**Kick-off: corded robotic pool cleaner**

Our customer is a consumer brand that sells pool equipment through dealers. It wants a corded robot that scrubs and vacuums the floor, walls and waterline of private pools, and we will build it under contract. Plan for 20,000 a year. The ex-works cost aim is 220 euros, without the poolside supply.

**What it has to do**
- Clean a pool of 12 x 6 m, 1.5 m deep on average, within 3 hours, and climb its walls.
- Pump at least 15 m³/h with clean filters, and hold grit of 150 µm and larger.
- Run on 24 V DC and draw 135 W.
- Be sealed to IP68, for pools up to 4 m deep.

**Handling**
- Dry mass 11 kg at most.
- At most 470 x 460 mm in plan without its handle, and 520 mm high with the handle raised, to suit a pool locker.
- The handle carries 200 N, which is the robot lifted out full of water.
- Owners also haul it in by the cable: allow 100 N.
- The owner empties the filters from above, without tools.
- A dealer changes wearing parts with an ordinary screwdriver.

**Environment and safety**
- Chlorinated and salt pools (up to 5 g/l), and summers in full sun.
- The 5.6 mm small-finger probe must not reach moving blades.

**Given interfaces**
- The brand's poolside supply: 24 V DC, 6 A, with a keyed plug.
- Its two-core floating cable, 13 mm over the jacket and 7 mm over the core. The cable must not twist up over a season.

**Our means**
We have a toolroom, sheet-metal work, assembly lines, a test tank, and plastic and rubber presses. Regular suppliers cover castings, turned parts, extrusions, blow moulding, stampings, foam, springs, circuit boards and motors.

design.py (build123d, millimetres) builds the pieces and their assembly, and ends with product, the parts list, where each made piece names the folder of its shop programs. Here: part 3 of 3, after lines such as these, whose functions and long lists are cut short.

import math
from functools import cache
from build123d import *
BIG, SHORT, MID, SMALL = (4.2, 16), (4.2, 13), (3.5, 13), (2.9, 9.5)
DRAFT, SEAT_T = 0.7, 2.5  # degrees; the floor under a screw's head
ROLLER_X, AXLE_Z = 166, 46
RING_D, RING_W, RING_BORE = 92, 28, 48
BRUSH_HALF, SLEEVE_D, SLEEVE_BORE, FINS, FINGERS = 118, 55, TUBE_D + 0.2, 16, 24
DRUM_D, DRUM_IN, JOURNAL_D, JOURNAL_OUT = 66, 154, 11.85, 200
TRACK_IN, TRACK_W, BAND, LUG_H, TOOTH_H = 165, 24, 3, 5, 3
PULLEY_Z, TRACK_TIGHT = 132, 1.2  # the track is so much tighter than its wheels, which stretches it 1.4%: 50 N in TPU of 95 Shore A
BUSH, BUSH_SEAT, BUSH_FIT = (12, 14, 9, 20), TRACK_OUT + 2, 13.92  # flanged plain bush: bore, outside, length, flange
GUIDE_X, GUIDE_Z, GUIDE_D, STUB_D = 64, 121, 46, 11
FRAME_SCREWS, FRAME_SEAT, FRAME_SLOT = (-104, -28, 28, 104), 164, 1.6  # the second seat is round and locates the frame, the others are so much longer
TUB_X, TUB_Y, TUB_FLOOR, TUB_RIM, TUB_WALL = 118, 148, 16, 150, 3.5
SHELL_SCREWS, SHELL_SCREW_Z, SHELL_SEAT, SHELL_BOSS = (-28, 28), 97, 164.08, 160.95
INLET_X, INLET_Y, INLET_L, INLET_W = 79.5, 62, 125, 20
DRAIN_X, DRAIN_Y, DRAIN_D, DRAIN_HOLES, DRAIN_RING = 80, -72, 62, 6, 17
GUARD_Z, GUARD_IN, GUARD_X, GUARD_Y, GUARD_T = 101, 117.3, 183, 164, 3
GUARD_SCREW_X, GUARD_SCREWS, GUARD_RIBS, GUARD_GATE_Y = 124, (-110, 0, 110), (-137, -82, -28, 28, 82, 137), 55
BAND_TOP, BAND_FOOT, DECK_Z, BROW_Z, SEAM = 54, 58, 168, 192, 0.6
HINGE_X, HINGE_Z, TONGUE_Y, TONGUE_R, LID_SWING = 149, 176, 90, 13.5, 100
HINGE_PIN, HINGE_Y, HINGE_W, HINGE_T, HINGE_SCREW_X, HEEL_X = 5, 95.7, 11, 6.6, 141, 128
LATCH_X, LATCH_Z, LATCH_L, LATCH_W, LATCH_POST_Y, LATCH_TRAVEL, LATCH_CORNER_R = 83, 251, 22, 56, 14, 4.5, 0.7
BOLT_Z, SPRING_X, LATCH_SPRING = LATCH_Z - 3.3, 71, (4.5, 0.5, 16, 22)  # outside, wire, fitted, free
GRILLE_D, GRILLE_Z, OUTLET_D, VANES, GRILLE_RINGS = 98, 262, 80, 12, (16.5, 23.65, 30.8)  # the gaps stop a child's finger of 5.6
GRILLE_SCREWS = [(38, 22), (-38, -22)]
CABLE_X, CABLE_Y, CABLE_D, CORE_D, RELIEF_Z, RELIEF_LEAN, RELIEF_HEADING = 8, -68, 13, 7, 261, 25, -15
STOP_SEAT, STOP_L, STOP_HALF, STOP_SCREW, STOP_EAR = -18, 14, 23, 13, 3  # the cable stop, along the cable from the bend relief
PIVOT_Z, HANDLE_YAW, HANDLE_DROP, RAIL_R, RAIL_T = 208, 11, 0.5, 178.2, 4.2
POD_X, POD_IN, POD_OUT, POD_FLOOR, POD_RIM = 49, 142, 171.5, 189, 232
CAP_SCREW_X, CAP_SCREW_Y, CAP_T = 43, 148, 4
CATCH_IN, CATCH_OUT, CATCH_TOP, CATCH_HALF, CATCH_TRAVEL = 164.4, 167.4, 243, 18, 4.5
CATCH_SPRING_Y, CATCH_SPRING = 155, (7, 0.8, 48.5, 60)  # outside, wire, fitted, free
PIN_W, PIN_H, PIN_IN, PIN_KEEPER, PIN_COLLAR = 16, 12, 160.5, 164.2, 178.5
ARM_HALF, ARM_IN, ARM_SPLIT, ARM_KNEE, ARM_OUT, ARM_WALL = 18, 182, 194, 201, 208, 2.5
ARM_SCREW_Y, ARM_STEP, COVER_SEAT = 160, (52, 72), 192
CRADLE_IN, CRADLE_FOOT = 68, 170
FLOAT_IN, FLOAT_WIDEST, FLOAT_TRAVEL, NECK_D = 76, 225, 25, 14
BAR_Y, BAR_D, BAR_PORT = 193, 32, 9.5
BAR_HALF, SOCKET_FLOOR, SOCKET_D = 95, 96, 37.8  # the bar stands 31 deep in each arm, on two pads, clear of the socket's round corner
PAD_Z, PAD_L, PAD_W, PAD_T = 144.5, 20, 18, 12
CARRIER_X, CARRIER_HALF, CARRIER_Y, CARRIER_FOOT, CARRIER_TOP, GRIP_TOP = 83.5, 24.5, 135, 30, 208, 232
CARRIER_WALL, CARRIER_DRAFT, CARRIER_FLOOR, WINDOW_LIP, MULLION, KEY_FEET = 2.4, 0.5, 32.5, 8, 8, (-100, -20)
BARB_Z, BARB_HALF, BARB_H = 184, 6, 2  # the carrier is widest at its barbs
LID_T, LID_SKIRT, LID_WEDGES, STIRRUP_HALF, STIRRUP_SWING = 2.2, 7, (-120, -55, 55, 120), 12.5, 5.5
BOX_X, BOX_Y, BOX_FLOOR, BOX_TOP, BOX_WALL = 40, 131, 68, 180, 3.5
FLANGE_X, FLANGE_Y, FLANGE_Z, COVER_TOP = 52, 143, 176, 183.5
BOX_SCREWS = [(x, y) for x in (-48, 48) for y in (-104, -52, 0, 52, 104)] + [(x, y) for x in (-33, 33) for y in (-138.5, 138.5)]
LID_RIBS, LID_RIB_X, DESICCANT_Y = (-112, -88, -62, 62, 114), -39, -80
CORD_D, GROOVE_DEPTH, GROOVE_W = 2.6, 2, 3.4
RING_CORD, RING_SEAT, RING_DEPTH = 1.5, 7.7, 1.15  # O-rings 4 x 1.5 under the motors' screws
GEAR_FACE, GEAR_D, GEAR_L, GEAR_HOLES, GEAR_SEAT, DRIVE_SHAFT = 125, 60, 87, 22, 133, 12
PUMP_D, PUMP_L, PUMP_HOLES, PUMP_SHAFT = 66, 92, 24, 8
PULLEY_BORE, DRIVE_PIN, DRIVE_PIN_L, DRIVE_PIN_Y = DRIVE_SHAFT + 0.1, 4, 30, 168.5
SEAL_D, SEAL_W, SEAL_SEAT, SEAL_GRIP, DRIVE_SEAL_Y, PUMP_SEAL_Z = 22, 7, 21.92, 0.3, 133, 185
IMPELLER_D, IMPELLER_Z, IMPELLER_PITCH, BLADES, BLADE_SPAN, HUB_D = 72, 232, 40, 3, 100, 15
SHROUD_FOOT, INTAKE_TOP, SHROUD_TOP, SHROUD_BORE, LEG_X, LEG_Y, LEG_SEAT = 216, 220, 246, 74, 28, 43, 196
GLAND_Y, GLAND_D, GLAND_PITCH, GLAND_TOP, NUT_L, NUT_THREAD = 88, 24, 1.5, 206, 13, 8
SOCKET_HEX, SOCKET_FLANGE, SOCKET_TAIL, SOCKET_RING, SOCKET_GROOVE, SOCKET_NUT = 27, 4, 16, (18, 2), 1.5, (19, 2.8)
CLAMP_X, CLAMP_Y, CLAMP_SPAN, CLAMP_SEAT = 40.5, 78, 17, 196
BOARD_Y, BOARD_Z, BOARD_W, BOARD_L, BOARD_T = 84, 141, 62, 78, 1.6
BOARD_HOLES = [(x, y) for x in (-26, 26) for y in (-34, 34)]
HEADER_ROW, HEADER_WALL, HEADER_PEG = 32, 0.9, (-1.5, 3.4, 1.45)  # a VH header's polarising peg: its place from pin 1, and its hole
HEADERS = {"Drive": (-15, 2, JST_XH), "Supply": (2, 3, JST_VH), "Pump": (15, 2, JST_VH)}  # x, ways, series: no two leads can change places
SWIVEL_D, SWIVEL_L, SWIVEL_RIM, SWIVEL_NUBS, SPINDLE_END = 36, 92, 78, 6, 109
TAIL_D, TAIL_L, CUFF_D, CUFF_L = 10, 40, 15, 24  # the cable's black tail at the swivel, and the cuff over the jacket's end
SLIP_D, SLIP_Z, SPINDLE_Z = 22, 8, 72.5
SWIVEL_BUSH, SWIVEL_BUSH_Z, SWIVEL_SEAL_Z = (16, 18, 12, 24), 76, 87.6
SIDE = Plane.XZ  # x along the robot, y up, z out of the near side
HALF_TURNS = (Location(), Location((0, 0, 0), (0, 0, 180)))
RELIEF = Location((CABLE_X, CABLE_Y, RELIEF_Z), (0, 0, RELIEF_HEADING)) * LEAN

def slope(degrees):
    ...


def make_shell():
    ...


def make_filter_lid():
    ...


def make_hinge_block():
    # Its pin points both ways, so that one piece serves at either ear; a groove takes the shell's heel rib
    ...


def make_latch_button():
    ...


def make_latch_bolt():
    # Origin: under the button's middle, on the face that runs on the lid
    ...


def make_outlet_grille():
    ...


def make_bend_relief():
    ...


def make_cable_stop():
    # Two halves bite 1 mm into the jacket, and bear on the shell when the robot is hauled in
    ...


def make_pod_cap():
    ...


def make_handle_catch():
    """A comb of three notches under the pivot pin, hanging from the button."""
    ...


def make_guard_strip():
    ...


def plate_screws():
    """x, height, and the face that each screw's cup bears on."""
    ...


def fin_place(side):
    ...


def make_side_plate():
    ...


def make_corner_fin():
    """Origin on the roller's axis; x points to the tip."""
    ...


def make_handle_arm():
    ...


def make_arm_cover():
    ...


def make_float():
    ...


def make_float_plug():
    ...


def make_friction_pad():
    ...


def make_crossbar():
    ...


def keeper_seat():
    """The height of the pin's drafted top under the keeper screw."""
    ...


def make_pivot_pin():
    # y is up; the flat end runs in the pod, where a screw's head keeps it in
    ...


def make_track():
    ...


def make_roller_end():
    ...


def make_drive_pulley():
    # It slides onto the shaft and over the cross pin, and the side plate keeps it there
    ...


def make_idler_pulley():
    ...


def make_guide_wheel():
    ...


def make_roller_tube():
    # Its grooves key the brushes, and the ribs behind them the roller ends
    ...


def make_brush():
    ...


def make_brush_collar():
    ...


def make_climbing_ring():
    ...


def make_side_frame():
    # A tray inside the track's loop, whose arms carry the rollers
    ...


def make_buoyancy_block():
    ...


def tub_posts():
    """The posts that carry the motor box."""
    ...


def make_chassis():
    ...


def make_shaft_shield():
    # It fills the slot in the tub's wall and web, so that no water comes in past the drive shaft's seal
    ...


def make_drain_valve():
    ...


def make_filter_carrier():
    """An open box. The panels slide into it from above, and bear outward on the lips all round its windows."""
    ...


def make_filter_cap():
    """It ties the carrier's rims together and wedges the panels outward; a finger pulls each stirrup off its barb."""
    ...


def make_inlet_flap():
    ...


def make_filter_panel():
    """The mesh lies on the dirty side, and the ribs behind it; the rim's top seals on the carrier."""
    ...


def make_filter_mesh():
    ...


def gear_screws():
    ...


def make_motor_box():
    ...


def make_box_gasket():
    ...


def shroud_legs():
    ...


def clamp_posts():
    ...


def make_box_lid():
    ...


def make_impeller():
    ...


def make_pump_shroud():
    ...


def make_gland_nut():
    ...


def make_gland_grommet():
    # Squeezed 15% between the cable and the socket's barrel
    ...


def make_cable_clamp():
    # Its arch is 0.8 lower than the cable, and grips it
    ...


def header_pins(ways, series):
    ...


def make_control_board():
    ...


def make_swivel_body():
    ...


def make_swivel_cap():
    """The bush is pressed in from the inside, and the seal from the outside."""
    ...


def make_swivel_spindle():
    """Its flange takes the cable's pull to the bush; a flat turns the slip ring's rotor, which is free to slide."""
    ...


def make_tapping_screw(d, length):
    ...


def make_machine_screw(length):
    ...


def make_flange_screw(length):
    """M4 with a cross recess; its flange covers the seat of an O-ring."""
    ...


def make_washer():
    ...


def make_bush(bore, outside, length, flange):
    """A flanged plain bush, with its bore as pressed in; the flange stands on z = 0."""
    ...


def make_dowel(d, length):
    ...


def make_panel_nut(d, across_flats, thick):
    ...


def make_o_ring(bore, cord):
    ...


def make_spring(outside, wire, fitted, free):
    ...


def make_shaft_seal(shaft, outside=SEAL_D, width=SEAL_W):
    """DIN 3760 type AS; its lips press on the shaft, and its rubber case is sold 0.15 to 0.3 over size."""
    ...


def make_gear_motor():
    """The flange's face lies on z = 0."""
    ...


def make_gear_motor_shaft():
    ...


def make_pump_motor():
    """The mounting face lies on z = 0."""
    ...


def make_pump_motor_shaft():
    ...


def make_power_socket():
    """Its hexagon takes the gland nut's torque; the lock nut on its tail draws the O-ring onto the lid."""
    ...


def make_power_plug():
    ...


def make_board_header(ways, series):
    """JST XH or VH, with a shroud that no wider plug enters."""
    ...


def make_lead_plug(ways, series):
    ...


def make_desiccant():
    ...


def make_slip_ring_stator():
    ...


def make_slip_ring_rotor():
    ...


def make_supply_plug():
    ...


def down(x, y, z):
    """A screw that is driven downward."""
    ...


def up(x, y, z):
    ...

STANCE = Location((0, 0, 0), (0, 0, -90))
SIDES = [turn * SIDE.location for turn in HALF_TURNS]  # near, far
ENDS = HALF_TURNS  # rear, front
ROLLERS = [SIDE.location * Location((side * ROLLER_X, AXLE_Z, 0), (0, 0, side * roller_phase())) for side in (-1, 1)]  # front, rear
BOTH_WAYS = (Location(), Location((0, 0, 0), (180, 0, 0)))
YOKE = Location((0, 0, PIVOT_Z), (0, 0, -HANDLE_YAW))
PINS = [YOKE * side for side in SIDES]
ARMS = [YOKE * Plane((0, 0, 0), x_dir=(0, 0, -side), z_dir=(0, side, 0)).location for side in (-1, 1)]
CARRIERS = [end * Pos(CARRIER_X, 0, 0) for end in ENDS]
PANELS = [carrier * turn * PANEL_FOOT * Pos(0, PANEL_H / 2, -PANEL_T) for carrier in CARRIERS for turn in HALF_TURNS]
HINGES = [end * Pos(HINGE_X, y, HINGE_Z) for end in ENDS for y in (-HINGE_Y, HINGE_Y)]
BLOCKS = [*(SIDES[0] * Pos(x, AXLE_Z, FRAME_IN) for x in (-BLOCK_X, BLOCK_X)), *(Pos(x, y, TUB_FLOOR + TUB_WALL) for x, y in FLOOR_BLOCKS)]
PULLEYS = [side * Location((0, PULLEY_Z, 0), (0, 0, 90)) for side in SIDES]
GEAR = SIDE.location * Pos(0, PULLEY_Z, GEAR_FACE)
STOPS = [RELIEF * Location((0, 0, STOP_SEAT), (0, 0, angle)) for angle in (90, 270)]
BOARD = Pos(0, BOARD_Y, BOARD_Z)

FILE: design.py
HEADER_PLACES = {name: BOARD * Pos(x, HEADER_ROW, BOARD_T) for name, (x, _, _) in HEADERS.items()}
SWIVEL_X, SWIVEL_Y = 275, 30
SWIVEL = Plane((SWIVEL_X, SWIVEL_Y, SWIVEL_D / 2), x_dir=(1, 0, 0), z_dir=(0, -1, 0)).location
SUPPLY_PLUG = Plane((SWIVEL_X, 110, 15), x_dir=(1, 0, 0), z_dir=(0, 1, 0)).location

if __name__ == "__main__":
    big, short, mid, small = (make_tapping_screw(*size) for size in (BIG, SHORT, MID, SMALL))
    gear_screw, pump_screw, washer, screw_seal = make_flange_screw(16), make_flange_screw(10), make_washer(), make_o_ring(4, RING_CORD)
    lid, hinge, button, bolt, latch_spring = make_filter_lid(), make_hinge_block(), make_latch_button(), make_latch_bolt(), make_spring(*LATCH_SPRING)
    cap, catch, catch_spring, guard = make_pod_cap(), make_handle_catch(), make_spring(*CATCH_SPRING), make_guard_strip()
    plate, fin, frame, block, track, guide = make_side_plate(), make_corner_fin(), make_side_frame(), make_buoyancy_block(), make_track(), make_guide_wheel()
    tube, roller_end, brush, collar, ring = make_roller_tube(), make_roller_end(), make_brush(), make_brush_collar(), make_climbing_ring()
    arm, cover, float_, plug, pad, pin = make_handle_arm(), make_arm_cover(), make_float(), make_float_plug(), make_friction_pad(), make_pivot_pin()
    valve, carrier, flap, panel, mesh = make_drain_valve(), make_filter_carrier(), make_inlet_flap(), make_filter_panel(), make_filter_mesh()
    clamp, filter_cap, cable_stop, bush = make_cable_clamp(), make_filter_cap(), make_cable_stop(), make_bush(*BUSH)
    pad_place = Location((0, CRADLE_FOOT + ARM_WALL + (ARM_SPLIT - PAD_Z) * slope(0.6), PAD_Z), (-90.6, 0, 0))

    assembly = Compound(children=[
        Location() * make_chassis(),  # Chassis-1
        *[end * Pos(DRAIN_X, DRAIN_Y, TUB_FLOOR) * valve for end in ENDS],  # Drain valve
        *[end * guard for end in ENDS],  # Guard strip
        *[end * down(GUARD_SCREW_X, y, GUARD_Z) * big for end in ENDS for y in GUARD_SCREWS],  # Guard screw
        Location() * make_motor_box(),  # Motor box-1
        SIDE.location * Pos(0, PULLEY_Z, DRIVE_SEAL_Y) * make_shaft_seal(DRIVE_SHAFT),  # Drive seal-1
        GEAR * make_gear_motor(),  # Gear motor-1
        GEAR * Rot(0, 0, 90) * make_gear_motor_shaft(),  # Gear motor shaft-1
        *[SIDE.location * Pos(x, z, GEAR_SEAT) * gear_screw for x, z in gear_screws()],  # Gear motor screw
        *[SIDE.location * Pos(x, z, GEAR_SEAT - RING_DEPTH / 2) * screw_seal for x, z in gear_screws()],  # Screw seal
        BOARD * make_control_board(),  # Control board-1
        *[BOARD * down(x, y, BOARD_T) * small for x, y in BOARD_HOLES],  # Board screw
        HEADER_PLACES["Drive"] * make_board_header(*HEADERS["Drive"][1:]),  # Drive header-1
        HEADER_PLACES["Drive"] * make_lead_plug(*HEADERS["Drive"][1:]),  # Drive lead plug-1
        HEADER_PLACES["Supply"] * make_board_header(*HEADERS["Supply"][1:]),  # Supply header-1
        HEADER_PLACES["Supply"] * make_lead_plug(*HEADERS["Supply"][1:]),  # Supply lead plug-1
        HEADER_PLACES["Pump"] * make_board_header(*HEADERS["Pump"][1:]),  # Pump header-1
        HEADER_PLACES["Pump"] * make_lead_plug(*HEADERS["Pump"][1:]),  # Pump lead plug-1
        Pos(0, DESICCANT_Y, BOX_FLOOR + BOX_WALL) * make_desiccant(),  # Desiccant-1
        Pos(0, 0, BOX_TOP - GROOVE_DEPTH + CORD_D / 2) * make_box_gasket(),  # Box gasket-1
        Location() * make_box_lid(),  # Box lid-1
        Pos(0, 0, PUMP_SEAL_Z) * make_shaft_seal(PUMP_SHAFT),  # Pump seal-1
        Pos(0, 0, BOX_TOP) * make_pump_motor(),  # Pump motor-1
        Pos(0, 0, BOX_TOP) * make_pump_motor_shaft(),  # Pump motor shaft-1
        *[down(0, y, COVER_TOP) * pump_screw for y in (-PUMP_HOLES, PUMP_HOLES)],  # Pump screw
        *[Pos(0, y, COVER_TOP - RING_DEPTH / 2) * screw_seal for y in (-PUMP_HOLES, PUMP_HOLES)],  # Screw seal
        *[down(x, y, COVER_TOP) * mid for x, y in BOX_SCREWS],  # Box screw
        Pos(0, 0, IMPELLER_Z) * make_impeller(),  # Impeller-1
        down(0, 0, IMPELLER_Z + 10) * make_machine_screw(10),  # Impeller screw-1
        Location() * make_pump_shroud(),  # Pump shroud-1
        *[down(x, y, LEG_SEAT + SEAT_T) * mid for x, y in shroud_legs()],  # Shroud screw
        *[down(x, y, BOX_TOP) * big for x, y in tub_posts()],  # Mount screw
        SIDE.location * make_shaft_shield(),  # Shaft shield-1
        Pos(0, GLAND_Y, COVER_TOP) * make_power_socket(),  # Power socket-1
        Pos(0, GLAND_Y, COVER_TOP + SOCKET_GROOVE / 2) * make_o_ring(*SOCKET_RING),  # Socket seal-1
        up(0, GLAND_Y, BOX_TOP) * make_panel_nut(SOCKET_TAIL, *SOCKET_NUT),  # Socket nut-1
        Pos(0, GLAND_Y, COVER_TOP + 5) * make_power_plug(),  # Power plug-1
        Pos(0, GLAND_Y, GLAND_TOP) * make_gland_grommet(),  # Gland grommet-1
        Pos(0, GLAND_Y, GLAND_TOP + 2) * make_gland_nut(),  # Gland nut-1
        *[Pos(CLAMP_X, y, CLAMP_SEAT) * clamp for y in (-CLAMP_Y, CLAMP_Y)],  # Cable clamp
        *[down(x, y, CLAMP_SEAT + 2.2) * small for x, y in clamp_posts()],  # Clamp screw
        Location() * make_shell(),  # Shell-1
        *[side * Pos(x, SHELL_SCREW_Z, SHELL_SEAT) * big for side in SIDES for x in SHELL_SCREWS],  # Shell screw
        Pos(0, 0, GRILLE_Z) * make_outlet_grille(),  # Outlet grille-1
        *[down(x, y, GRILLE_Z + SEAT_T) * small for x, y in GRILLE_SCREWS],  # Grille screw
        RELIEF * make_bend_relief(),  # Bend relief-1
        *[place * cable_stop for place in STOPS],  # Cable stop
        *[place * SIDE.location * Pos(STOP_SCREW, -STOP_L / 2, STOP_EAR) * mid for place in STOPS],  # Stop screw
        *[end * lid for end in ENDS],  # Filter lid
        *[place * hinge for place in HINGES],  # Hinge block
        *[place * up(HINGE_SCREW_X - HINGE_X, 0, -HINGE_T / 2) * big for place in HINGES],  # Hinge screw
        *[end * Pos(LATCH_X, 0, LATCH_Z) * button for end in ENDS],  # Latch button
        *[end * Pos(LATCH_X, 0, BOLT_Z) * bolt for end in ENDS],  # Latch bolt
        *[end * Location((SPRING_X, 0, BOLT_Z - 2.4), (0, 90, 0)) * latch_spring for end in ENDS],  # Latch spring
        *[end * up(LATCH_X, y, BOLT_Z - 3) * small for end in ENDS for y in (-LATCH_POST_Y, LATCH_POST_Y)],  # Latch screw
        *[side * catch for side in SIDES],  # Handle catch
        *[turn * Pos(0, -CATCH_SPRING_Y, POD_FLOOR + 3) * catch_spring for turn in HALF_TURNS],  # Catch spring
        *[turn * Pos(0, 0, POD_RIM) * cap for turn in HALF_TURNS[::-1]],  # Pod cap
        *[turn * down(x, -CAP_SCREW_Y, POD_RIM + 2) * small for turn in HALF_TURNS for x in (-CAP_SCREW_X, CAP_SCREW_X)],  # Cap screw
        *[roller * tube for roller in ROLLERS],  # Roller tube
        *[roller * brush for roller in ROLLERS],  # Brush
        *[roller * way * Pos(0, 0, BRUSH_HALF + RING_W / 2) * ring for roller in ROLLERS for way in BOTH_WAYS],  # Climbing ring
        *[roller * way * Pos(0, 0, BRUSH_HALF + RING_W) * collar for roller in ROLLERS for way in BOTH_WAYS],  # Brush collar
        *[roller * way * roller_end for roller in ROLLERS for way in BOTH_WAYS],  # Roller end
        PULLEYS[0] * Location((0, DRIVE_PIN_L / 2, DRIVE_PIN_Y), (90, 0, 0)) * make_dowel(DRIVE_PIN, DRIVE_PIN_L),  # Drive pin-1
        PULLEYS[0] * make_drive_pulley(),  # Drive pulley-1
        PULLEYS[1] * make_idler_pulley(),  # Idler pulley-1
        *[side * Pos(x, GUIDE_Z) * guide for side in SIDES for x in (-GUIDE_X, GUIDE_X)],  # Guide wheel
        *[side * Pos(0, 0, TRACK_IN) * track for side in SIDES],  # Track
        *[side * frame for side in SIDES],  # Side frame
        *[side * up(x, AXLE_Z, BUSH_SEAT) * bush for side in SIDES for x in (-ROLLER_X, ROLLER_X)],  # Roller bush
        *[place * block for place in BLOCKS],  # Buoyancy block
        *[side * Pos(x, AXLE_Z, FRAME_SEAT + 3) * big for side in SIDES for x in FRAME_SCREWS],  # Frame screw
        *[SIDES[1] * fin_place(side) * fin for side in (-1, 1)],  # Corner fin
        *[side * plate for side in SIDES],  # Side plate
        SIDES[0] * up(0, PULLEY_Z, BUSH_SEAT) * bush,  # Drive bush-1
        *[side * Pos(x, z, seat + SEAT_T) * big for side in SIDES for x, z, seat in plate_screws()],  # Plate screw
        *[place * pin for place in PINS],  # Pivot pin
        *[place * Location((0, keeper_seat(), PIN_KEEPER), (-90.5, 0, 0)) * small for place in PINS],  # Keeper screw
        ARMS[0] * Pos(0, BAR_Y, 0) * make_crossbar(),  # Crossbar-1
        *[place * arm for place in ARMS],  # Handle arm
        *[place * Pos(x, BAR_Y, SOCKET_FLOOR + ARM_WALL) * big for place in ARMS for x in (-BAR_PORT, BAR_PORT)],  # Crossbar screw
        *[place * pad_place * pad for place in ARMS],  # Friction pad
        *[place * float_ for place in ARMS],  # Float
        *[place * Pos(0, FLOAT_WIDEST, FLOAT_IN - 4) * plug for place in ARMS],  # Float plug
        *[place * cover for place in ARMS],  # Arm cover
        *[place * Pos(0, ARM_SCREW_Y, ARM_SPLIT + SEAT_T) * short for place in ARMS],  # Cover screw
        *[place * Pos(0, 0, COVER_SEAT + 0.5) * washer for place in PINS],  # Pivot washer
        *[place * Pos(0, 0, COVER_SEAT + 1.3) * short for place in PINS],  # Pivot screw
        *[place * carrier for place in CARRIERS],  # Filter carrier
        *[place * filter_cap for place in CARRIERS],  # Filter cap
        *[place * Pos(0, INLET_Y, CARRIER_FLOOR) * flap for place in CARRIERS],  # Inlet flap
        *[place * panel for place in PANELS],  # Filter panel
        *[place * mesh for place in PANELS],  # Filter mesh
        SWIVEL * make_swivel_body(),  # Swivel body-1
        SWIVEL * Pos(0, 0, SLIP_Z) * make_slip_ring_stator(),  # Slip ring stator-1
        SWIVEL * Pos(0, 0, SLIP_Z) * make_slip_ring_rotor(),  # Slip ring rotor-1
        SWIVEL * Pos(0, 0, SWIVEL_RIM) * make_swivel_cap(),  # Swivel cap-1
        SWIVEL * up(0, 0, SWIVEL_BUSH_Z) * make_bush(*SWIVEL_BUSH),  # Swivel bush-1
        SWIVEL * Pos(0, 0, SWIVEL_SEAL_Z) * make_shaft_seal(SWIVEL_BUSH[0], 24, 4),  # Swivel seal-1
        SWIVEL * Pos(0, 0, SPINDLE_Z) * make_swivel_spindle(),  # Swivel spindle-1
        SUPPLY_PLUG * make_supply_plug(),  # Supply plug-1
    ])
    assembly.location = STANCE

    def made(name, material, finish, **more):
        return {name: {"folder": name.lower().replace(" ", "_"), "material": material, "finish": finish, **more}}

    def bought(names, what, material, finish, **more):
        return {name: {"bought": what, "material": material, "finish": finish, **more} for name in names.split(", ")}

    def screws(names, size):
        return bought(names, f"TAPPING {size[0]}x{size[1]}", "stainless steel 316", "stainless steel")

    def flange_screw(name, length):
        thread = {"male": True, "d": 4, "pitch": 0.7, "from": [0, 0, 0], "to": [0, 0, -length]}
        return bought(name, f"flanged pan head screw M4 x {length}, flange 9.4, cross recess", "stainless steel 316", "stainless steel", threads=[thread])

    def bushes(names, size, grams):
        return bought(names, "flanged plain bush {} x {} x {}, flange {}, plastic".format(*size), "filled pa6 with solid lubricant", "dark grey plastic", grams=grams)

    def copies(name, *numbers):
        return [f"{name}-{k}" for k in numbers]

    def every(name, count):
        return copies(name, *range(1, count + 1))

    def at(place, *point):
        return [round(v, 3) for v in (STANCE * place * Pos(*point)).position]

    def along(place, *way):
        return [round(v, 5) for v in (STANCE * place * Pos(*way)).position - (STANCE * place).position]

    def own(*point):
        return at(Location(), *point)

    def put(what, way=None, travel=40):
        return {"put": [what] if isinstance(what, str) else what, **({"from": way, "travel": travel} if way else {})}

    def tapped(*holes):
        return [{"male": False, "d": 4, "pitch": 0.7, "from": a, "to": b} for a, b in holes]

    def lead(colour, d, *points):
        return {"d": d, "finish": colour, "through": [["frame", own(*point), own(*way)] for point, way in points]}

    def on_axis(place, z, sense=1):
        return (place * Pos(0, 0, z)).position, (place * Pos(0, 0, sense)).position - place.position

    BLUE = "#1c64c8 plastic"
    BLACK, GREY, PALE, CREAM, YELLOW, AMBER = "#141416 plastic", "#aeb4bc plastic", "#d5d9dc plastic", "#ece6d2 plastic", "#f2b41e plastic", "#f09a0c plastic"
    TOP, BELOW, FAR, NEAR = [0, 0, 1], [0, 0, -1], (0, 1, 0), (0, -1, 0)
    OUT, AHEAD, ACROSS = (own(*NEAR), own(*FAR)), (own(1, 0, 0), own(-1, 0, 0)), own(*FAR)
    SIDE_NAMES, END_NAMES = ("near", "far"), ("rear", "front")
    GEAR_MOTOR, PUMP_MOTOR = "brushed gear motor 24 V, 1.4 A, 52 rpm, 3 N m, 55 to 1", "brushed DC motor 24 V, 3.2 A, 2800 rpm, 0.2 N m"
    SLIP_RING = "capsule slip ring 22 mm, 2 ways, 10 A"
    GUIDES = [(f"{side} guide {k + 1}", 2 * s + k + 1, s, x) for s, side in enumerate(SIDE_NAMES) for k, x in enumerate((-GUIDE_X, GUIDE_X))]
    ROLLER_NAMES = ("front roller", "rear roller")
    WIRE_Z, HEADER_Y = CLAMP_SEAT, BOARD_Y + HEADER_ROW
    JACKET_END, CUFF_Z = STOP_SEAT - STOP_L - 4, SPINDLE_END + TAIL_L
    GLUED_BLOCKS = every("Buoyancy block", len(BLOCKS))[2:]
    WIRES = (("red rubber", -1), ("black rubber", 1))

    def roller_pieces(k):
        return [f"Roller tube-{k}", f"Brush-{k}", *(f"{name}-{n}" for name in ("Climbing ring", "Brush collar", "Roller end") for n in (2 * k - 1, 2 * k))]

    def cavity(name, side):
        """Where the red or the black wire leaves a lead's plug: over pin 1 or pin 2."""
        _, ways, series = HEADERS[name]
        return (HEADER_PLACES[name] * Pos(*header_pins(ways, series)[side > 0], series["mated"])).position

    def wires(name, d, pairs):
        """A red and a black wire from a lead's plug along the same way."""
        return [lead(colour, d, (cavity(name, side), TOP), *[((x + 2 * side, y, z), way) for (x, y, z), way in pairs]) for colour, side in WIRES]

    product = {
        "name": "Tracked pool cleaner with float handle",
        "yearly": 20000,
        "pieces": {
            **made("Chassis", "PBT-GF30", CREAM), **made("Drain valve", "rubber EPDM", "black rubber"), **made("Guard strip", "ASA", PALE), **made("Shaft shield", "ABS", CREAM),
            **made("Motor box", "PBT-GF30", BLACK), **made("Box gasket", "rubber EPDM", "black rubber"),
            **made("Box lid", "PBT-GF30", BLACK), **made("Gland nut", "acetal (POM)", "white plastic"),
            **made("Gland grommet", "rubber EPDM", "black rubber"), **made("Cable clamp", "acetal (POM)", YELLOW), **made("Control board", "FR4", "green plastic"),
            **made("Impeller", "PP-GF30", BLACK), **made("Pump shroud", "ABS", CREAM),
            **made("Shell", "ASA", BLACK), **made("Filter lid", "ASA", BLACK), **made("Outlet grille", "ASA", BLACK), **made("Pod cap", "ASA", BLACK),
            **made("Bend relief", "rubber EPDM", "black rubber"), **made("Cable stop", "acetal (POM)", YELLOW), **made("Hinge block", "acetal (POM)", BLACK),
            **made("Latch button", "acetal (POM)", YELLOW), **made("Latch bolt", "acetal (POM)", YELLOW), **made("Handle catch", "acetal (POM)", YELLOW),
            **made("Latch spring", "stainless steel 304", "stainless steel"), **made("Catch spring", "stainless steel 304", "stainless steel"),
            **made("Roller tube", "PVC", "white plastic"), **made("Roller end", "acetal (POM)", "white plastic"), **made("Climbing ring", "foam", "#eef0f0 plastic"),
            **made("Brush", "TPE", AMBER), **made("Brush collar", "TPE", AMBER), **made("Track", "TPU", "#d3d8da plastic"),
            **made("Drive pulley", "acetal (POM)", "white plastic"), **made("Idler pulley", "acetal (POM)", "white plastic"), **made("Guide wheel", "acetal (POM)", "white plastic"),
            **made("Side frame", "ABS", CREAM), **made("Buoyancy block", "foam", "white plastic"), **made("Side plate", "ASA", GREY), **made("Corner fin", "rubber EPDM", "black rubber"),
            **made("Pivot pin", "acetal (POM)", GREY), **made("Crossbar", "PVC", GREY), **made("Handle arm", "ASA", GREY), **made("Arm cover", "ASA", GREY),
            **made("Float", "HDPE", GREY), **made("Float plug", "HDPE", GREY), **made("Friction pad", "foam", "black rubber"),
            **made("Filter carrier", "PP", CREAM), **made("Filter cap", "PP", CREAM), **made("Filter panel", "PP-GF30", BLACK),
            **made("Filter mesh", "fabric", "white plastic"), **made("Inlet flap", "rubber EPDM", "black rubber"),
            **made("Swivel body", "ASA", "white plastic"), **made("Swivel cap", "ASA", "white plastic"), **made("Swivel spindle", "ASA", BLACK),
            **screws("Guard screw, Mount screw, Shell screw, Frame screw, Plate screw, Crossbar screw, Hinge screw", BIG), **screws("Cover screw, Pivot screw", SHORT),
            **screws("Box screw, Shroud screw, Stop screw", MID), **screws("Board screw, Clamp screw, Grille screw, Keeper screw, Latch screw, Cap screw", SMALL),
            # The machine screws have a locking patch on their threads
            **flange_screw("Gear motor screw", 16), **flange_screw("Pump screw", 10), **bought("Impeller screw", "ISO7045 M4x10", "stainless steel 316", "stainless steel"),
            **bought("Pivot washer", "ISO7089 M4", "stainless steel 316", "stainless steel"), **bought("Screw seal", "ORING 4x1.5", "rubber EPDM", "black rubber"),
            **bought("Socket seal", "ORING {}x{}".format(*SOCKET_RING), "rubber EPDM", "black rubber"), **bought("Drive pin", f"ISO2338 {DRIVE_PIN}x{DRIVE_PIN_L}", "stainless steel 316", "stainless steel"),
            **bushes("Roller bush, Drive bush", BUSH, 0.8), **bushes("Swivel bush", SWIVEL_BUSH, 1.3),
            # The shaft seals have stainless springs, and are packed with silicone grease between their two lips
            **bought("Drive seal", "rotary shaft seal 12 x 22 x 7, type AS, nbr", "rubber NBR", "black rubber", grams=4),
            **bought("Pump seal", "rotary shaft seal 8 x 22 x 7, type AS, nbr", "rubber NBR", "black rubber", grams=5),
            **bought("Swivel seal", "rotary shaft seal 16 x 24 x 4, type AS, nbr", "rubber NBR", "black rubber", grams=6),
            **bought("Gear motor", GEAR_MOTOR, "steel and aluminium", "grey zinc steel", grams=1050, threads=tapped(*[([x, z - PULLEY_Z, 0], [x, z - PULLEY_Z, -9]) for x, z in gear_screws()])),
            **bought("Gear motor shaft", GEAR_MOTOR, "stainless steel 316", "stainless steel", grams=72),
            **bought("Pump motor", PUMP_MOTOR, "steel and copper", "blackened steel", grams=1150, threads=tapped(*[([0, y, 0], [0, y, -10]) for y in (-PUMP_HOLES, PUMP_HOLES)])),
            **bought("Pump motor shaft", PUMP_MOTOR, "stainless steel 316", "stainless steel", grams=30, threads=tapped(([0, 0, IMPELLER_Z + 7 - BOX_TOP], [0, 0, IMPELLER_Z - 4 - BOX_TOP]))),
            # Two of the three contacts carry the supply; the third is spare
            **bought("Power socket", "keyed IP68 panel socket with M24 x 1.5 barrel and M16 x 1.5 tail, 3 contacts, 10 A", "PBT and brass", BLACK, grams=14,
                     threads=[{"male": True, "d": d, "pitch": GLAND_PITCH, "from": [0, 0, a], "to": [0, 0, b]} for d, a, b in ((GLAND_D, GLAND_TOP - COVER_TOP - 4, 6), (SOCKET_TAIL, -1, -8))]),
            **bought("Socket nut", "thin panel nut M16x1.5, hexagon 19, 2.8 thick, brass", "brass", "nickel", grams=3.1,
                     threads=[{"male": False, "d": SOCKET_TAIL, "pitch": GLAND_PITCH, "from": [0, 0, 0], "to": [0, 0, SOCKET_NUT[1]]}]),
            **bought("Power plug", "keyed cable plug, 3 pins, 10 A", "PBT and brass", BLACK, grams=5),
            **bought("Drive header", "JST B2B-XH-A header, 3 A", "PA6 and brass", "white plastic", grams=0.3), **bought("Drive lead plug", "JST XHP-2 plug, 3 A", "PA6 and brass", "white plastic", grams=0.3),

            **bought("Supply header", "JST B3P-VH-FB-B header, 10 A", "PBT and brass", "white plastic", grams=1.5), **bought("Supply lead plug", "JST VHR-3N plug, 10 A", "PA6 and brass", "white plastic", grams=1.1),
            **bought("Pump header", "JST B2P-VH-FB-B header, 10 A", "PBT and brass", "white plastic", grams=1.1), **bought("Pump lead plug", "JST VHR-2N plug, 10 A", "PA6 and brass", "white plastic", grams=0.9),
            **bought("Desiccant", "silica gel sachet 25 g", "paper", "#b98a52 paint", grams=26),
            **bought("Slip ring stator", SLIP_RING, "plastic and brass", BLACK, grams=22), **bought("Slip ring rotor", SLIP_RING, "plastic and brass", BLACK, grams=6),
            **bought("Supply plug", "keyed circular cable plug with locking collar, 30 V, 10 A", "PA6 and brass", BLACK, grams=35),
        },
        "bodies": {
            "frame": ["Chassis-1"],
            "drive": ["Gear motor shaft-1", "Drive pin-1", "Drive pulley-1"],
            "impeller": ["Pump motor shaft-1", "Impeller-1", "Impeller screw-1"],
            **{name: roller_pieces(k + 1) for k, name in enumerate(ROLLER_NAMES)},
            "idler": ["Idler pulley-1"],
            **{name: [f"Guide wheel-{n}"] for name, n, _, _ in GUIDES},
            "pivots": [copy for name in ("Pivot pin", "Keeper screw", "Pivot washer", "Pivot screw") for copy in every(name, 2)],
            "handle": ["Crossbar-1", *every("Handle arm", 2), *every("Arm cover", 2), *every("Cover screw", 2), *every("Crossbar screw", 4), *every("Friction pad", 2)],
            **{f"{side} float": [f"Float-{k}", f"Float plug-{k}"] for k, side in enumerate(SIDE_NAMES, 1)},
            **{f"{side} catch": [f"Handle catch-{k}"] for k, side in enumerate(SIDE_NAMES, 1)},
            **{f"{end} lid": [f"Filter lid-{k}", f"Latch spring-{k}"] for k, end in enumerate(END_NAMES, 1)},
            **{f"{end} latch": [f"Latch button-{k}", f"Latch bolt-{k}", *copies("Latch screw", 2 * k - 1, 2 * k)] for k, end in enumerate(END_NAMES, 1)},
            **{f"{end} filter": [f"Filter carrier-{k}", f"Inlet flap-{k}", *copies("Filter panel", 2 * k - 1, 2 * k), *copies("Filter mesh", 2 * k - 1, 2 * k)] for k, end in enumerate(END_NAMES, 1)},
            **{f"{end} cap": [f"Filter cap-{k}"] for k, end in enumerate(END_NAMES, 1)},
            "swivel": ["Swivel spindle-1", "Slip ring rotor-1"],
        },
        "joins": [
            ["Drive seal-1", "Motor box-1", "press"], ["Pump seal-1", "Box lid-1", "press"], ["Desiccant-1", "Motor box-1", "glue"],
            *[[f"Roller bush-{k}", f"Side frame-{(k + 1) // 2}", "press"] for k in (1, 2, 3, 4)], ["Drive bush-1", "Side plate-1", "press"],
            *[[f"Climbing ring-{k}", f"Brush collar-{k}", "press"] for k in (1, 2, 3, 4)],
            ["Bend relief-1", "Shell-1", "snap"], *[[block, "Chassis-1", "glue"] for block in GLUED_BLOCKS],
            # The plugs latch on their headers' ramps, which are not drawn
            *[[f"{name} header-1", "Control board-1", "solder"] for name in HEADERS], *[[f"{name} lead plug-1", f"{name} header-1", "press"] for name in HEADERS],
            *[[f"Drain valve-{k}", "Chassis-1", "snap"] for k in (1, 2)], *[[f"Inlet flap-{k}", f"Filter carrier-{k}", "snap"] for k in (1, 2)],
            *[[f"Float plug-{k}", f"Float-{k}", "weld"] for k in (1, 2)], *[[f"Friction pad-{k}", f"Handle arm-{k}", "glue"] for k in (1, 2)],
            *[[f"Filter panel-{k}", f"Filter mesh-{k}", "overmould"] for k in (1, 2, 3, 4)],
            # The cable ends are potted in the swivel's body and spindle, and the resin is not drawn
            ["Swivel cap-1", "Swivel body-1", "weld"], ["Swivel seal-1", "Swivel cap-1", "press"], ["Swivel bush-1", "Swivel cap-1", "press"], ["Slip ring stator-1", "Swivel body-1", "glue"],
        ],
        "joints": [
            {"name": "drive", "type": "hinge", "on": "frame", "moves": "drive", "at": own(0, -TRACK_IN, PULLEY_Z), "axis": OUT[0]},
            {"name": "impeller", "type": "hinge", "on": "frame", "moves": "impeller", "at": [0, 0, BOX_TOP], "axis": TOP},
            *[{"name": name, "type": "hinge", "on": "frame", "moves": name, "at": own(x, 0, AXLE_Z), "axis": OUT[0]} for name, x in zip(ROLLER_NAMES, (-ROLLER_X, ROLLER_X))],
            {"name": "idler", "type": "hinge", "on": "frame", "moves": "idler", "at": own(0, TRACK_IN + TRACK_W / 2, PULLEY_Z), "axis": OUT[0]},
            *[{"name": name, "type": "hinge", "on": "frame", "moves": name, "at": at(SIDES[s], x, GUIDE_Z, TRACK_IN + TRACK_W / 2), "axis": OUT[0]} for name, _, s, x in GUIDES],
            *[{"name": f"{side} catch", "type": "slide", "on": "frame", "moves": f"{side} catch", "at": at(SIDES[k], 0, POD_RIM, CATCH_IN), "axis": BELOW, "range": [0, CATCH_TRAVEL]} for k, side in enumerate(SIDE_NAMES)],
            {"name": "diagonal", "type": "hinge", "on": "frame", "moves": "pivots", "at": [0, 0, PIVOT_Z], "axis": TOP, "range": [0, 2 * HANDLE_YAW],
             "after": {"near catch": CATCH_TRAVEL, "far catch": CATCH_TRAVEL}, "holds_by": ["Handle catch-1", "Pivot pin-1"]},
            # In the water the floats lift the handle; in air it falls onto the shell
            {"name": "handle", "type": "hinge", "on": "pivots", "moves": "handle", "at": [0, 0, PIVOT_Z], "axis": along(YOKE, 0, 1, 0), "range": [-HANDLE_DROP, 180 + HANDLE_DROP], "holds_by": "load", "posed": True},
            *[{"name": f"{side} float", "type": "slide", "on": "handle", "moves": f"{side} float", "at": at(ARMS[k], 0, FLOAT_WIDEST, ARM_SPLIT), "axis": along(ARMS[k], 0, 0, 1), "range": [0, FLOAT_TRAVEL],
               "holds_by": [f"Friction pad-{k + 1}", f"Float-{k + 1}"]} for k, side in enumerate(SIDE_NAMES)],
            *[joint for k, end in enumerate(END_NAMES) for aside in [{"handle": 180} if k else {}] for joint in (
                {"name": f"{end} lid", "type": "hinge", "on": "frame", "moves": f"{end} lid", "at": at(ENDS[k], HINGE_X, 0, HINGE_Z), "axis": OUT[1 - k], "range": [0, LID_SWING],
                 "after": {**aside, f"{end} latch": LATCH_TRAVEL}, "holds_by": [f"Latch bolt-{k + 1}", "Shell-1"]},
                {"name": f"{end} latch", "type": "slide", "on": f"{end} lid", "moves": f"{end} latch", "at": at(ENDS[k], LATCH_X, 0, LATCH_Z), "axis": AHEAD[k], "range": [0, LATCH_TRAVEL]},
                {"name": f"{end} filter", "type": "slide", "on": "frame", "moves": f"{end} filter", "at": at(ENDS[k], CARRIER_X, 0, DECK_Z), "axis": TOP, "range": [0, 150], "comes_out": True, "holds_by": "hand",
                 "after": {**aside, f"{end} latch": LATCH_TRAVEL, f"{end} lid": LID_SWING}},
                {"name": f"{end} cap", "type": "slide", "on": f"{end} filter", "moves": f"{end} cap", "at": at(CARRIERS[k], 0, 0, CARRIER_TOP), "axis": TOP, "range": [0, 40], "comes_out": True,
                 "holds_by": [f"Filter cap-{k + 1}", f"Filter carrier-{k + 1}"],
                 "after": {**aside, f"{end} latch": LATCH_TRAVEL, f"{end} lid": LID_SWING, f"{end} filter": 150, f"{end} stirrup 1": STIRRUP_SWING, f"{end} stirrup 2": STIRRUP_SWING}})],
            {"name": "swivel", "type": "hinge", "on": "frame", "moves": "swivel", "at": at(SWIVEL, 0, 0, SWIVEL_L), "axis": ACROSS},
        ],
        "limbs": [
            {"name": f"{end} stirrup {n}", "of": f"Filter cap-{k}", "box": [[-STIRRUP_HALF - 1, min(ys), BARB_Z - 5], [STIRRUP_HALF + 1, max(ys), CARRIER_TOP - 1]],
             "at": at(CARRIERS[k - 1], 0, side * (CARRIER_Y + 1.2), CARRIER_TOP - 1), "axis": along(CARRIERS[k - 1], side, 0, 0), "range": [0, STIRRUP_SWING]}
            for k, end in enumerate(END_NAMES, 1) for n, side in enumerate((-1, 1), 1) for ys in [(side * (CARRIER_Y - 0.5), side * (CARRIER_Y + 7))]],
        "stops": [
            {"joint": "handle", "at": -HANDLE_DROP, "between": ["Handle arm-2", "Shell-1"]}, {"joint": "handle", "at": 180 + HANDLE_DROP, "between": ["Handle arm-1", "Shell-1"]},
            *[{"joint": "diagonal", "at": angle, "between": ["Pivot pin-1", "Shell-1"]} for angle in (0, 2 * HANDLE_YAW)],
            *[stop for k, side, end in zip((1, 2), SIDE_NAMES, END_NAMES) for stop in (
                {"joint": f"{side} catch", "at": 0, "between": [f"Handle catch-{k}", f"Pod cap-{k}"]}, {"joint": f"{side} catch", "at": CATCH_TRAVEL, "between": [f"Handle catch-{k}", "Shell-1"]},
                {"joint": f"{side} float", "at": 0, "between": [f"Float plug-{k}", f"Handle arm-{k}"]}, {"joint": f"{side} float", "at": FLOAT_TRAVEL, "between": [f"Float-{k}", f"Arm cover-{k}"]},
                {"joint": f"{end} latch", "at": 0, "between": [f"Latch button-{k}", f"Filter lid-{k}"]}, {"joint": f"{end} latch", "at": LATCH_TRAVEL, "between": [f"Latch button-{k}", f"Filter lid-{k}"]},
                {"joint": f"{end} lid", "at": LID_SWING, "between": [f"Filter lid-{k}", "Shell-1"]}, {"joint": f"{end} filter", "at": 0, "between": [f"Filter carrier-{k}", "Chassis-1"]},
                {"joint": f"{end} cap", "at": 0, "between": [f"Filter cap-{k}", f"Filter carrier-{k}"]})],
        ],
        "couples": [
            {"follows": "front roller", "drive": "drive", "between": ["Roller end-1", "Drive pulley-1"], "belt": "Track-1"},
            {"follows": "rear roller", "drive": "drive", "between": ["Roller end-3", "Drive pulley-1"], "belt": "Track-1"},
            {"follows": "idler", "drive": "front roller", "between": ["Idler pulley-1", "Roller end-2"], "belt": "Track-2"},
            *[{"follows": name, "drive": ("drive", "rear roller")[s], "between": [f"Guide wheel-{n}", ("Drive pulley-1", "Roller end-4")[s]], "belt": f"Track-{s + 1}", "crossed": True} for name, n, s, _ in GUIDES],
        ],
        "rolls": {"along": AHEAD[1], "wheels": [["front roller", "Climbing ring-1"], ["rear roller", "Climbing ring-3"]], "driven_by": "front roller"},
        "drives": [
            {"joint": "drive", "by": ["Gear motor-1", "Gear motor shaft-1"], "rated": 3, "peak": 5, "speed": 312, "brake": False},
            {"joint": "impeller", "by": ["Pump motor-1", "Pump motor shaft-1"], "rated": 0.2, "peak": 0.35, "speed": 16800, "brake": False},
        ],
        "bends": [[f"Friction pad-{k}", f"Float-{k}"] for k in (1, 2)],
        "springs": [
            *[{"copy": f"Catch spring-{k + 1}", "from": ["frame", at(turn, 0, -CATCH_SPRING_Y, POD_FLOOR + 3)], "to": [f"{SIDE_NAMES[k]} catch", at(turn, 0, -CATCH_SPRING_Y, CATCH_TOP - 2.5)]} for k, turn in enumerate(HALF_TURNS)],
            *[{"copy": f"Latch spring-{k + 1}", "from": [f"{END_NAMES[k]} latch", at(end, SPRING_X, 0, BOLT_Z - 2.4)], "to": [f"{END_NAMES[k]} lid", at(end, SPRING_X + LATCH_SPRING[2], 0, BOLT_Z - 2.4)]} for k, end in enumerate(ENDS)],
        ],
        # One rail: 24 V DC, 6 A at most, from the poolside supply (not drawn), whose button is the stop and cuts both drives.
        # It runs through supply plug, floating cable, slip ring, power plug and socket to the board's three-way VH header (0.75 mm2), behind an 8 A fuse.
        # Drive motor, 1.4 A, limited to 2.4 A: DRV8870 bridge, two-way XH header (0.33 mm2). The controller reads its shunt, and reverses or stops a stalled drive.
        # Pump motor, 3.2 A, ramped up under 5.5 A before the drive starts, and slowed whenever both motors together would pass 5.5 A: MOSFET with freewheel diode, shunt and INA180 amplifier, two-way VH header (0.75 mm2).
        # 5 V for the gate driver and 3.3 V for controller, amplifier and gyroscope, 30 mA in all, from regulators on the board. No brakes, encoders or fans.
        "cables": [
            lead(BLUE, CABLE_D, on_axis(RELIEF, JACKET_END), on_axis(RELIEF, 62), ((68, -87, 364), (0.63, -0.25, 0.73)), ((120, -113, 410), (0.55, -0.3, 0.78)), ((200, -175, 455), (0.75, -0.65, -0.1)),
                 ((262, -245, 360), (0.2, -0.3, -0.93)), ((SWIVEL_X, -262, 200), BELOW), ((SWIVEL_X, -225, 52), (0, 0.7, -0.7)), on_axis(SWIVEL, CUFF_Z + CUFF_L, -1)),
            lead("black rubber", CUFF_D, on_axis(SWIVEL, CUFF_Z + CUFF_L, -1), on_axis(SWIVEL, CUFF_Z, -1)),
            {"d": TAIL_D, "finish": "black rubber", "through": [["frame", at(SWIVEL, 0, 0, CUFF_Z), ACROSS], ["swivel", at(SWIVEL, 0, 0, SPINDLE_END), ACROSS], ["swivel", at(SWIVEL, 0, 0, SPINDLE_Z + 12), ACROSS]]},
            lead(BLUE, CABLE_D - 0.4, on_axis(SWIVEL, SLIP_Z, -1), on_axis(SWIVEL, -25, -1), on_axis(SUPPLY_PLUG, 0)),  # the other 17 m are drawn short
            lead("#1c2f6e plastic", CORE_D, on_axis(RELIEF, JACKET_END, -1),
                 ((-12, -70, 211), (-0.25, -0.6, -0.76)), ((-15, -93, 200), (0, -1, -0.1)), ((-6, -118, 199), (0.7, -0.7, 0)), ((15, -126, 198), (1, 0, 0)), ((33, -119, 197), (0.7, 0.7, -0.05)), ((CLAMP_X, -100, WIRE_Z), FAR),
                 ((CLAMP_X, -CLAMP_Y, WIRE_Z), FAR), ((CLAMP_X, 0, WIRE_Z), FAR), ((CLAMP_X, CLAMP_Y, WIRE_Z), FAR), ((39, 110, WIRE_Z), (-0.15, 1, 0)),
                 ((28, 137, 222), (-0.38, 0, 0.92)), ((11, 113, 247), (-0.38, -0.92, 0)), ((0, GLAND_Y, GLAND_TOP + 13), BELOW), ((0, GLAND_Y, GLAND_TOP - 6), BELOW)),
            # The socket's two wires lie in loops, so that the lid can be set aside
            *[lead(colour, 2, ((2 * s, GLAND_Y, COVER_TOP - 8), BELOW), ((3 * s, 77, 165), NEAR), ((16 * s, 62, 168), (s, 0, 0)), ((29 * s, 78, 170), FAR), ((28 * s, 102, 173), (-0.2 * s, 1, 0)),
                   ((14 * s, HEADER_Y, 172), (-s, 0, -0.2)), (cavity("Supply", s), BELOW)) for colour, s in WIRES],
            *wires("Pump", 2, [((15, 106, 168.5), NEAR), ((10, 74, 158), (-0.4, -0.9, -0.1)), ((-15, 42, 152), (-0.45, -0.8, -0.4)), ((-20.6, 30, 130), BELOW), ((-20.6, 30, BOX_TOP - PUMP_L + 13), BELOW)]),
            *wires("Drive", 1.6, [((-15, 104, 165), NEAR), ((-24, 60, 160), (-0.2, -0.97, -0.1)), ((-30, 30, 135), (0, -0.2, -1)), ((-30.5, 24, 96), (0, -0.2, -1)), ((-29, 0, 80), NEAR),
                    ((-29, -28, 100), TOP), ((-29, -28, 155), TOP), ((-20, -33, 173), (0.78, -0.42, 0.46)), ((-9, -40, 175.4), (0.86, -0.5, -0.05)), ((0, 80 - GEAR_FACE, PULLEY_Z + GEAR_D / 2 + 4), BELOW)]),
        ],
        "order": [
            {"group": "board", "steps": [put("Control board-1"), put([f"{name} header-1" for name in HEADERS], TOP, 15)]},
            {"group": "pump", "steps": [
                put("Box lid-1"), put(["Pump seal-1", "Socket seal-1"], TOP), put("Power socket-1", TOP), put("Socket nut-1", BELOW), put(["Pump motor-1", "Pump motor shaft-1"], BELOW, 70),
                put(copies("Screw seal", 5, 6), TOP), put(every("Pump screw", 2), TOP)]},
            {"group": "motor unit", "steps": [
                put("Motor box-1"), put("Drive seal-1", OUT[0]), put("Desiccant-1", TOP, 120), {"put": ["Gear motor-1", "Gear motor shaft-1"], "path": [own(0, JOURNAL_OUT - GEAR_FACE, 0), [0, 0, 90]]},
                put(every("Screw seal", 4), OUT[0]), put(every("Gear motor screw", 4), OUT[0]), put("@board", TOP, 110), put(every("Board screw", 4), TOP, 110), put([f"{name} lead plug-1" for name in HEADERS], TOP, 110),
                put("Box gasket-1", TOP), put("@pump", TOP, 110), put(every("Box screw", len(BOX_SCREWS)), TOP),
                put("Pump shroud-1", TOP, 70), put(every("Shroud screw", 4), TOP, 70), put("Impeller-1", TOP), put("Impeller screw-1", TOP)]},
            *[group for k in (1, 2) for end, ends in [(END_NAMES[k - 1], (2 * k - 1, 2 * k))] for group in (
                *[{"group": f"panel {n}", "steps": [put(f"Filter mesh-{n}"), put(f"Filter panel-{n}", along(PANELS[n - 1], 0, 0, 1), 10)]} for n in ends],
                {"group": f"{end} filter", "steps": [put(f"Filter carrier-{k}"), put(f"Inlet flap-{k}", TOP, 190),
                                                     *[put(f"@panel {n}", along(PANELS[n - 1], 0, 1, 0), 190) for n in ends], put(f"Filter cap-{k}", TOP)]},
                *[{"group": f"ring {n}", "steps": [put(f"Brush collar-{n}"), put(f"Climbing ring-{n}", out, 40)]} for n, out in zip(ends, OUT[::-1])],
                {"group": f"{end} bolt", "steps": [put(f"Latch bolt-{k}"), put(f"Latch spring-{k}", TOP, 15)]},
                {"group": ROLLER_NAMES[k - 1], "steps": [put(f"Roller tube-{k}"), put(f"Brush-{k}", OUT[0], 300),
                                                         *[put(f"{name}{n}", out, 60) for name in ("@ring ", "Roller end-") for n, out in zip(ends, OUT)]]},
                {"group": f"float {k}", "steps": [put(f"Float-{k}"), put(f"Float plug-{k}", along(ARMS[k - 1], 0, 0, -1), 15)]})],
            {"group": "near frame", "steps": [put("Side frame-1"), put([*every("Buoyancy block", 2), *copies("Roller bush", 1, 2)], OUT[1], 50)]},
            {"group": "far frame", "steps": [put("Side frame-2"), put(copies("Roller bush", 3, 4), OUT[0], 50)]},
            {"group": "near plate", "steps": [put("Side plate-1"), put("Drive bush-1", OUT[1], 50)]},
            {"group": "cable stop", "steps": [put("Cable stop-1"), put("Cable stop-2", along(STOPS[1], 0, -1, 0), 20), *[put(f"Stop screw-{k}", along(place, 0, -1, 0), 20) for k, place in enumerate(STOPS, 1)]]},
            {"group": "top", "steps": [
                put("Shell-1"), put(["Outlet grille-1", "Bend relief-1"], TOP), put(every("Grille screw", 2), TOP), put("@cable stop", BELOW, 170),
                put(every("Catch spring", 2), TOP, 60), put(every("Handle catch", 2), TOP, 60),
                *[put(f"Pivot pin-{k}", along(place, 0, 0, 1)) for k, place in enumerate(PINS, 1)], put(every("Keeper screw", 2), TOP), put(every("Pod cap", 2), TOP), put(every("Cap screw", 4), TOP),
                put(every("Filter lid", 2), TOP, 130),
                *[{"put": [f"Hinge block-{n}"], "path": [own(0, math.copysign(5, place.position.Y), 0), [0, 0, -100]]} for n, place in enumerate(HINGES, 1)], put(every("Hinge screw", 4), BELOW, 100),
                put(every("Latch button", 2), TOP), put("@rear bolt", BELOW, 170), put("@front bolt", BELOW, 170), put(every("Latch screw", 4), BELOW, 170)]},
            put("Chassis-1"), put(every("Drain valve", 2), BELOW, 15), put(GLUED_BLOCKS, TOP, 170), put("@motor unit", TOP, 120), put(every("Mount screw", 4), TOP), put("Shaft shield-1", OUT[0], 70),
            put(every("Guard strip", 2), TOP, 80), put(every("Guard screw", 6), TOP, 80),
            # The cable is fed through the bend relief and takes its stop first, and the shell is slid down onto the stop afterwards
            put("Power plug-1", TOP), put("Gland grommet-1", TOP), put("Gland nut-1", TOP), put(every("Cable clamp", 2), TOP), put(every("Clamp screw", 4), TOP),
            put("@rear filter", TOP, 160), put("@front filter", TOP, 160), put("@top", TOP, 180), put(copies("Shell screw", 1, 2), OUT[0]), put(copies("Shell screw", 3, 4), OUT[1]),
            put("@front roller", own(-1, 0, -0.6), 100), put("@rear roller", own(1, 0, -0.6), 100), put("Drive pin-1", AHEAD[0], 30),
            *[step for k, out in enumerate(OUT, 1) for ends in [(2 * k - 1, 2 * k)] for step in (
                put([("Drive pulley-1", "Idler pulley-1")[k - 1], *copies("Guide wheel", *ends)], out), put(f"Track-{k}", out, 50), put(f"@{SIDE_NAMES[k - 1]} frame", out, 60),
                put(copies("Frame screw", *range(4 * k - 3, 4 * k + 1)), out, 50), *([put(every("Corner fin", 2), out)] if k == 2 else []),
                put(("@near plate", "Side plate-2")[k - 1], out, 50), put(copies("Plate screw", *range(4 * k - 3, 4 * k + 1)), out))],
            put("Handle arm-1", along(ARMS[0], 0, 0, 1)), put("Crossbar-1", along(ARMS[1], 0, 0, 1)), put("Handle arm-2", along(ARMS[1], 0, 0, 1), 50),
            *[step for k, place in enumerate(ARMS, 1) for out in [along(place, 0, 0, 1)] for step in (
                put(copies("Crossbar screw", 2 * k - 1, 2 * k), out, 150), put(f"Friction pad-{k}", along(place, 0, 1, 0), 90), put(f"@float {k}", out, 140),
                put(f"Arm cover-{k}", out), put([f"Cover screw-{k}", f"Pivot washer-{k}"], out), put(f"Pivot screw-{k}", out))],
            {"group": "swivel end", "steps": [put("Swivel cap-1"), put("Swivel bush-1", ACROSS, 30), put("Swivel seal-1", OUT[0], 30)]},
            {"group": "swivel", "steps": [put("Swivel body-1"), put(["Slip ring stator-1", "Slip ring rotor-1"], OUT[0], 90), put("Swivel spindle-1", OUT[0]), put("@swivel end", OUT[0])]},
            put("@swivel", TOP), put("Supply plug-1", TOP),
        ],
        "show": [
            {"move": {"handle": 90}, "seconds": 1},
            {"move": {"drive": 360, "impeller": 3600, "swivel": 180}, "seconds": 1.6, "steady": True},
            {"move": {"drive": 0, "impeller": 7200, "swivel": 0}, "seconds": 1.6, "steady": True},
            {"move": {"handle": 0, "rear latch": LATCH_TRAVEL}, "seconds": 0.7},
            {"move": {"rear lid": LID_SWING}, "seconds": 0.7},
            {"move": {"rear filter": 130}, "seconds": 0.8},
        ],
        "spec": {"grams": 10000, "volts": 24, "watts": 135, "ip": 68,
                 "loads": [{"on": "Crossbar-1", "newtons": 200, "way": along(YOKE, -1, 0, 0), "at": at(ARMS[0], 0, BAR_Y, 0)}]},  # lifted out full of water
    }
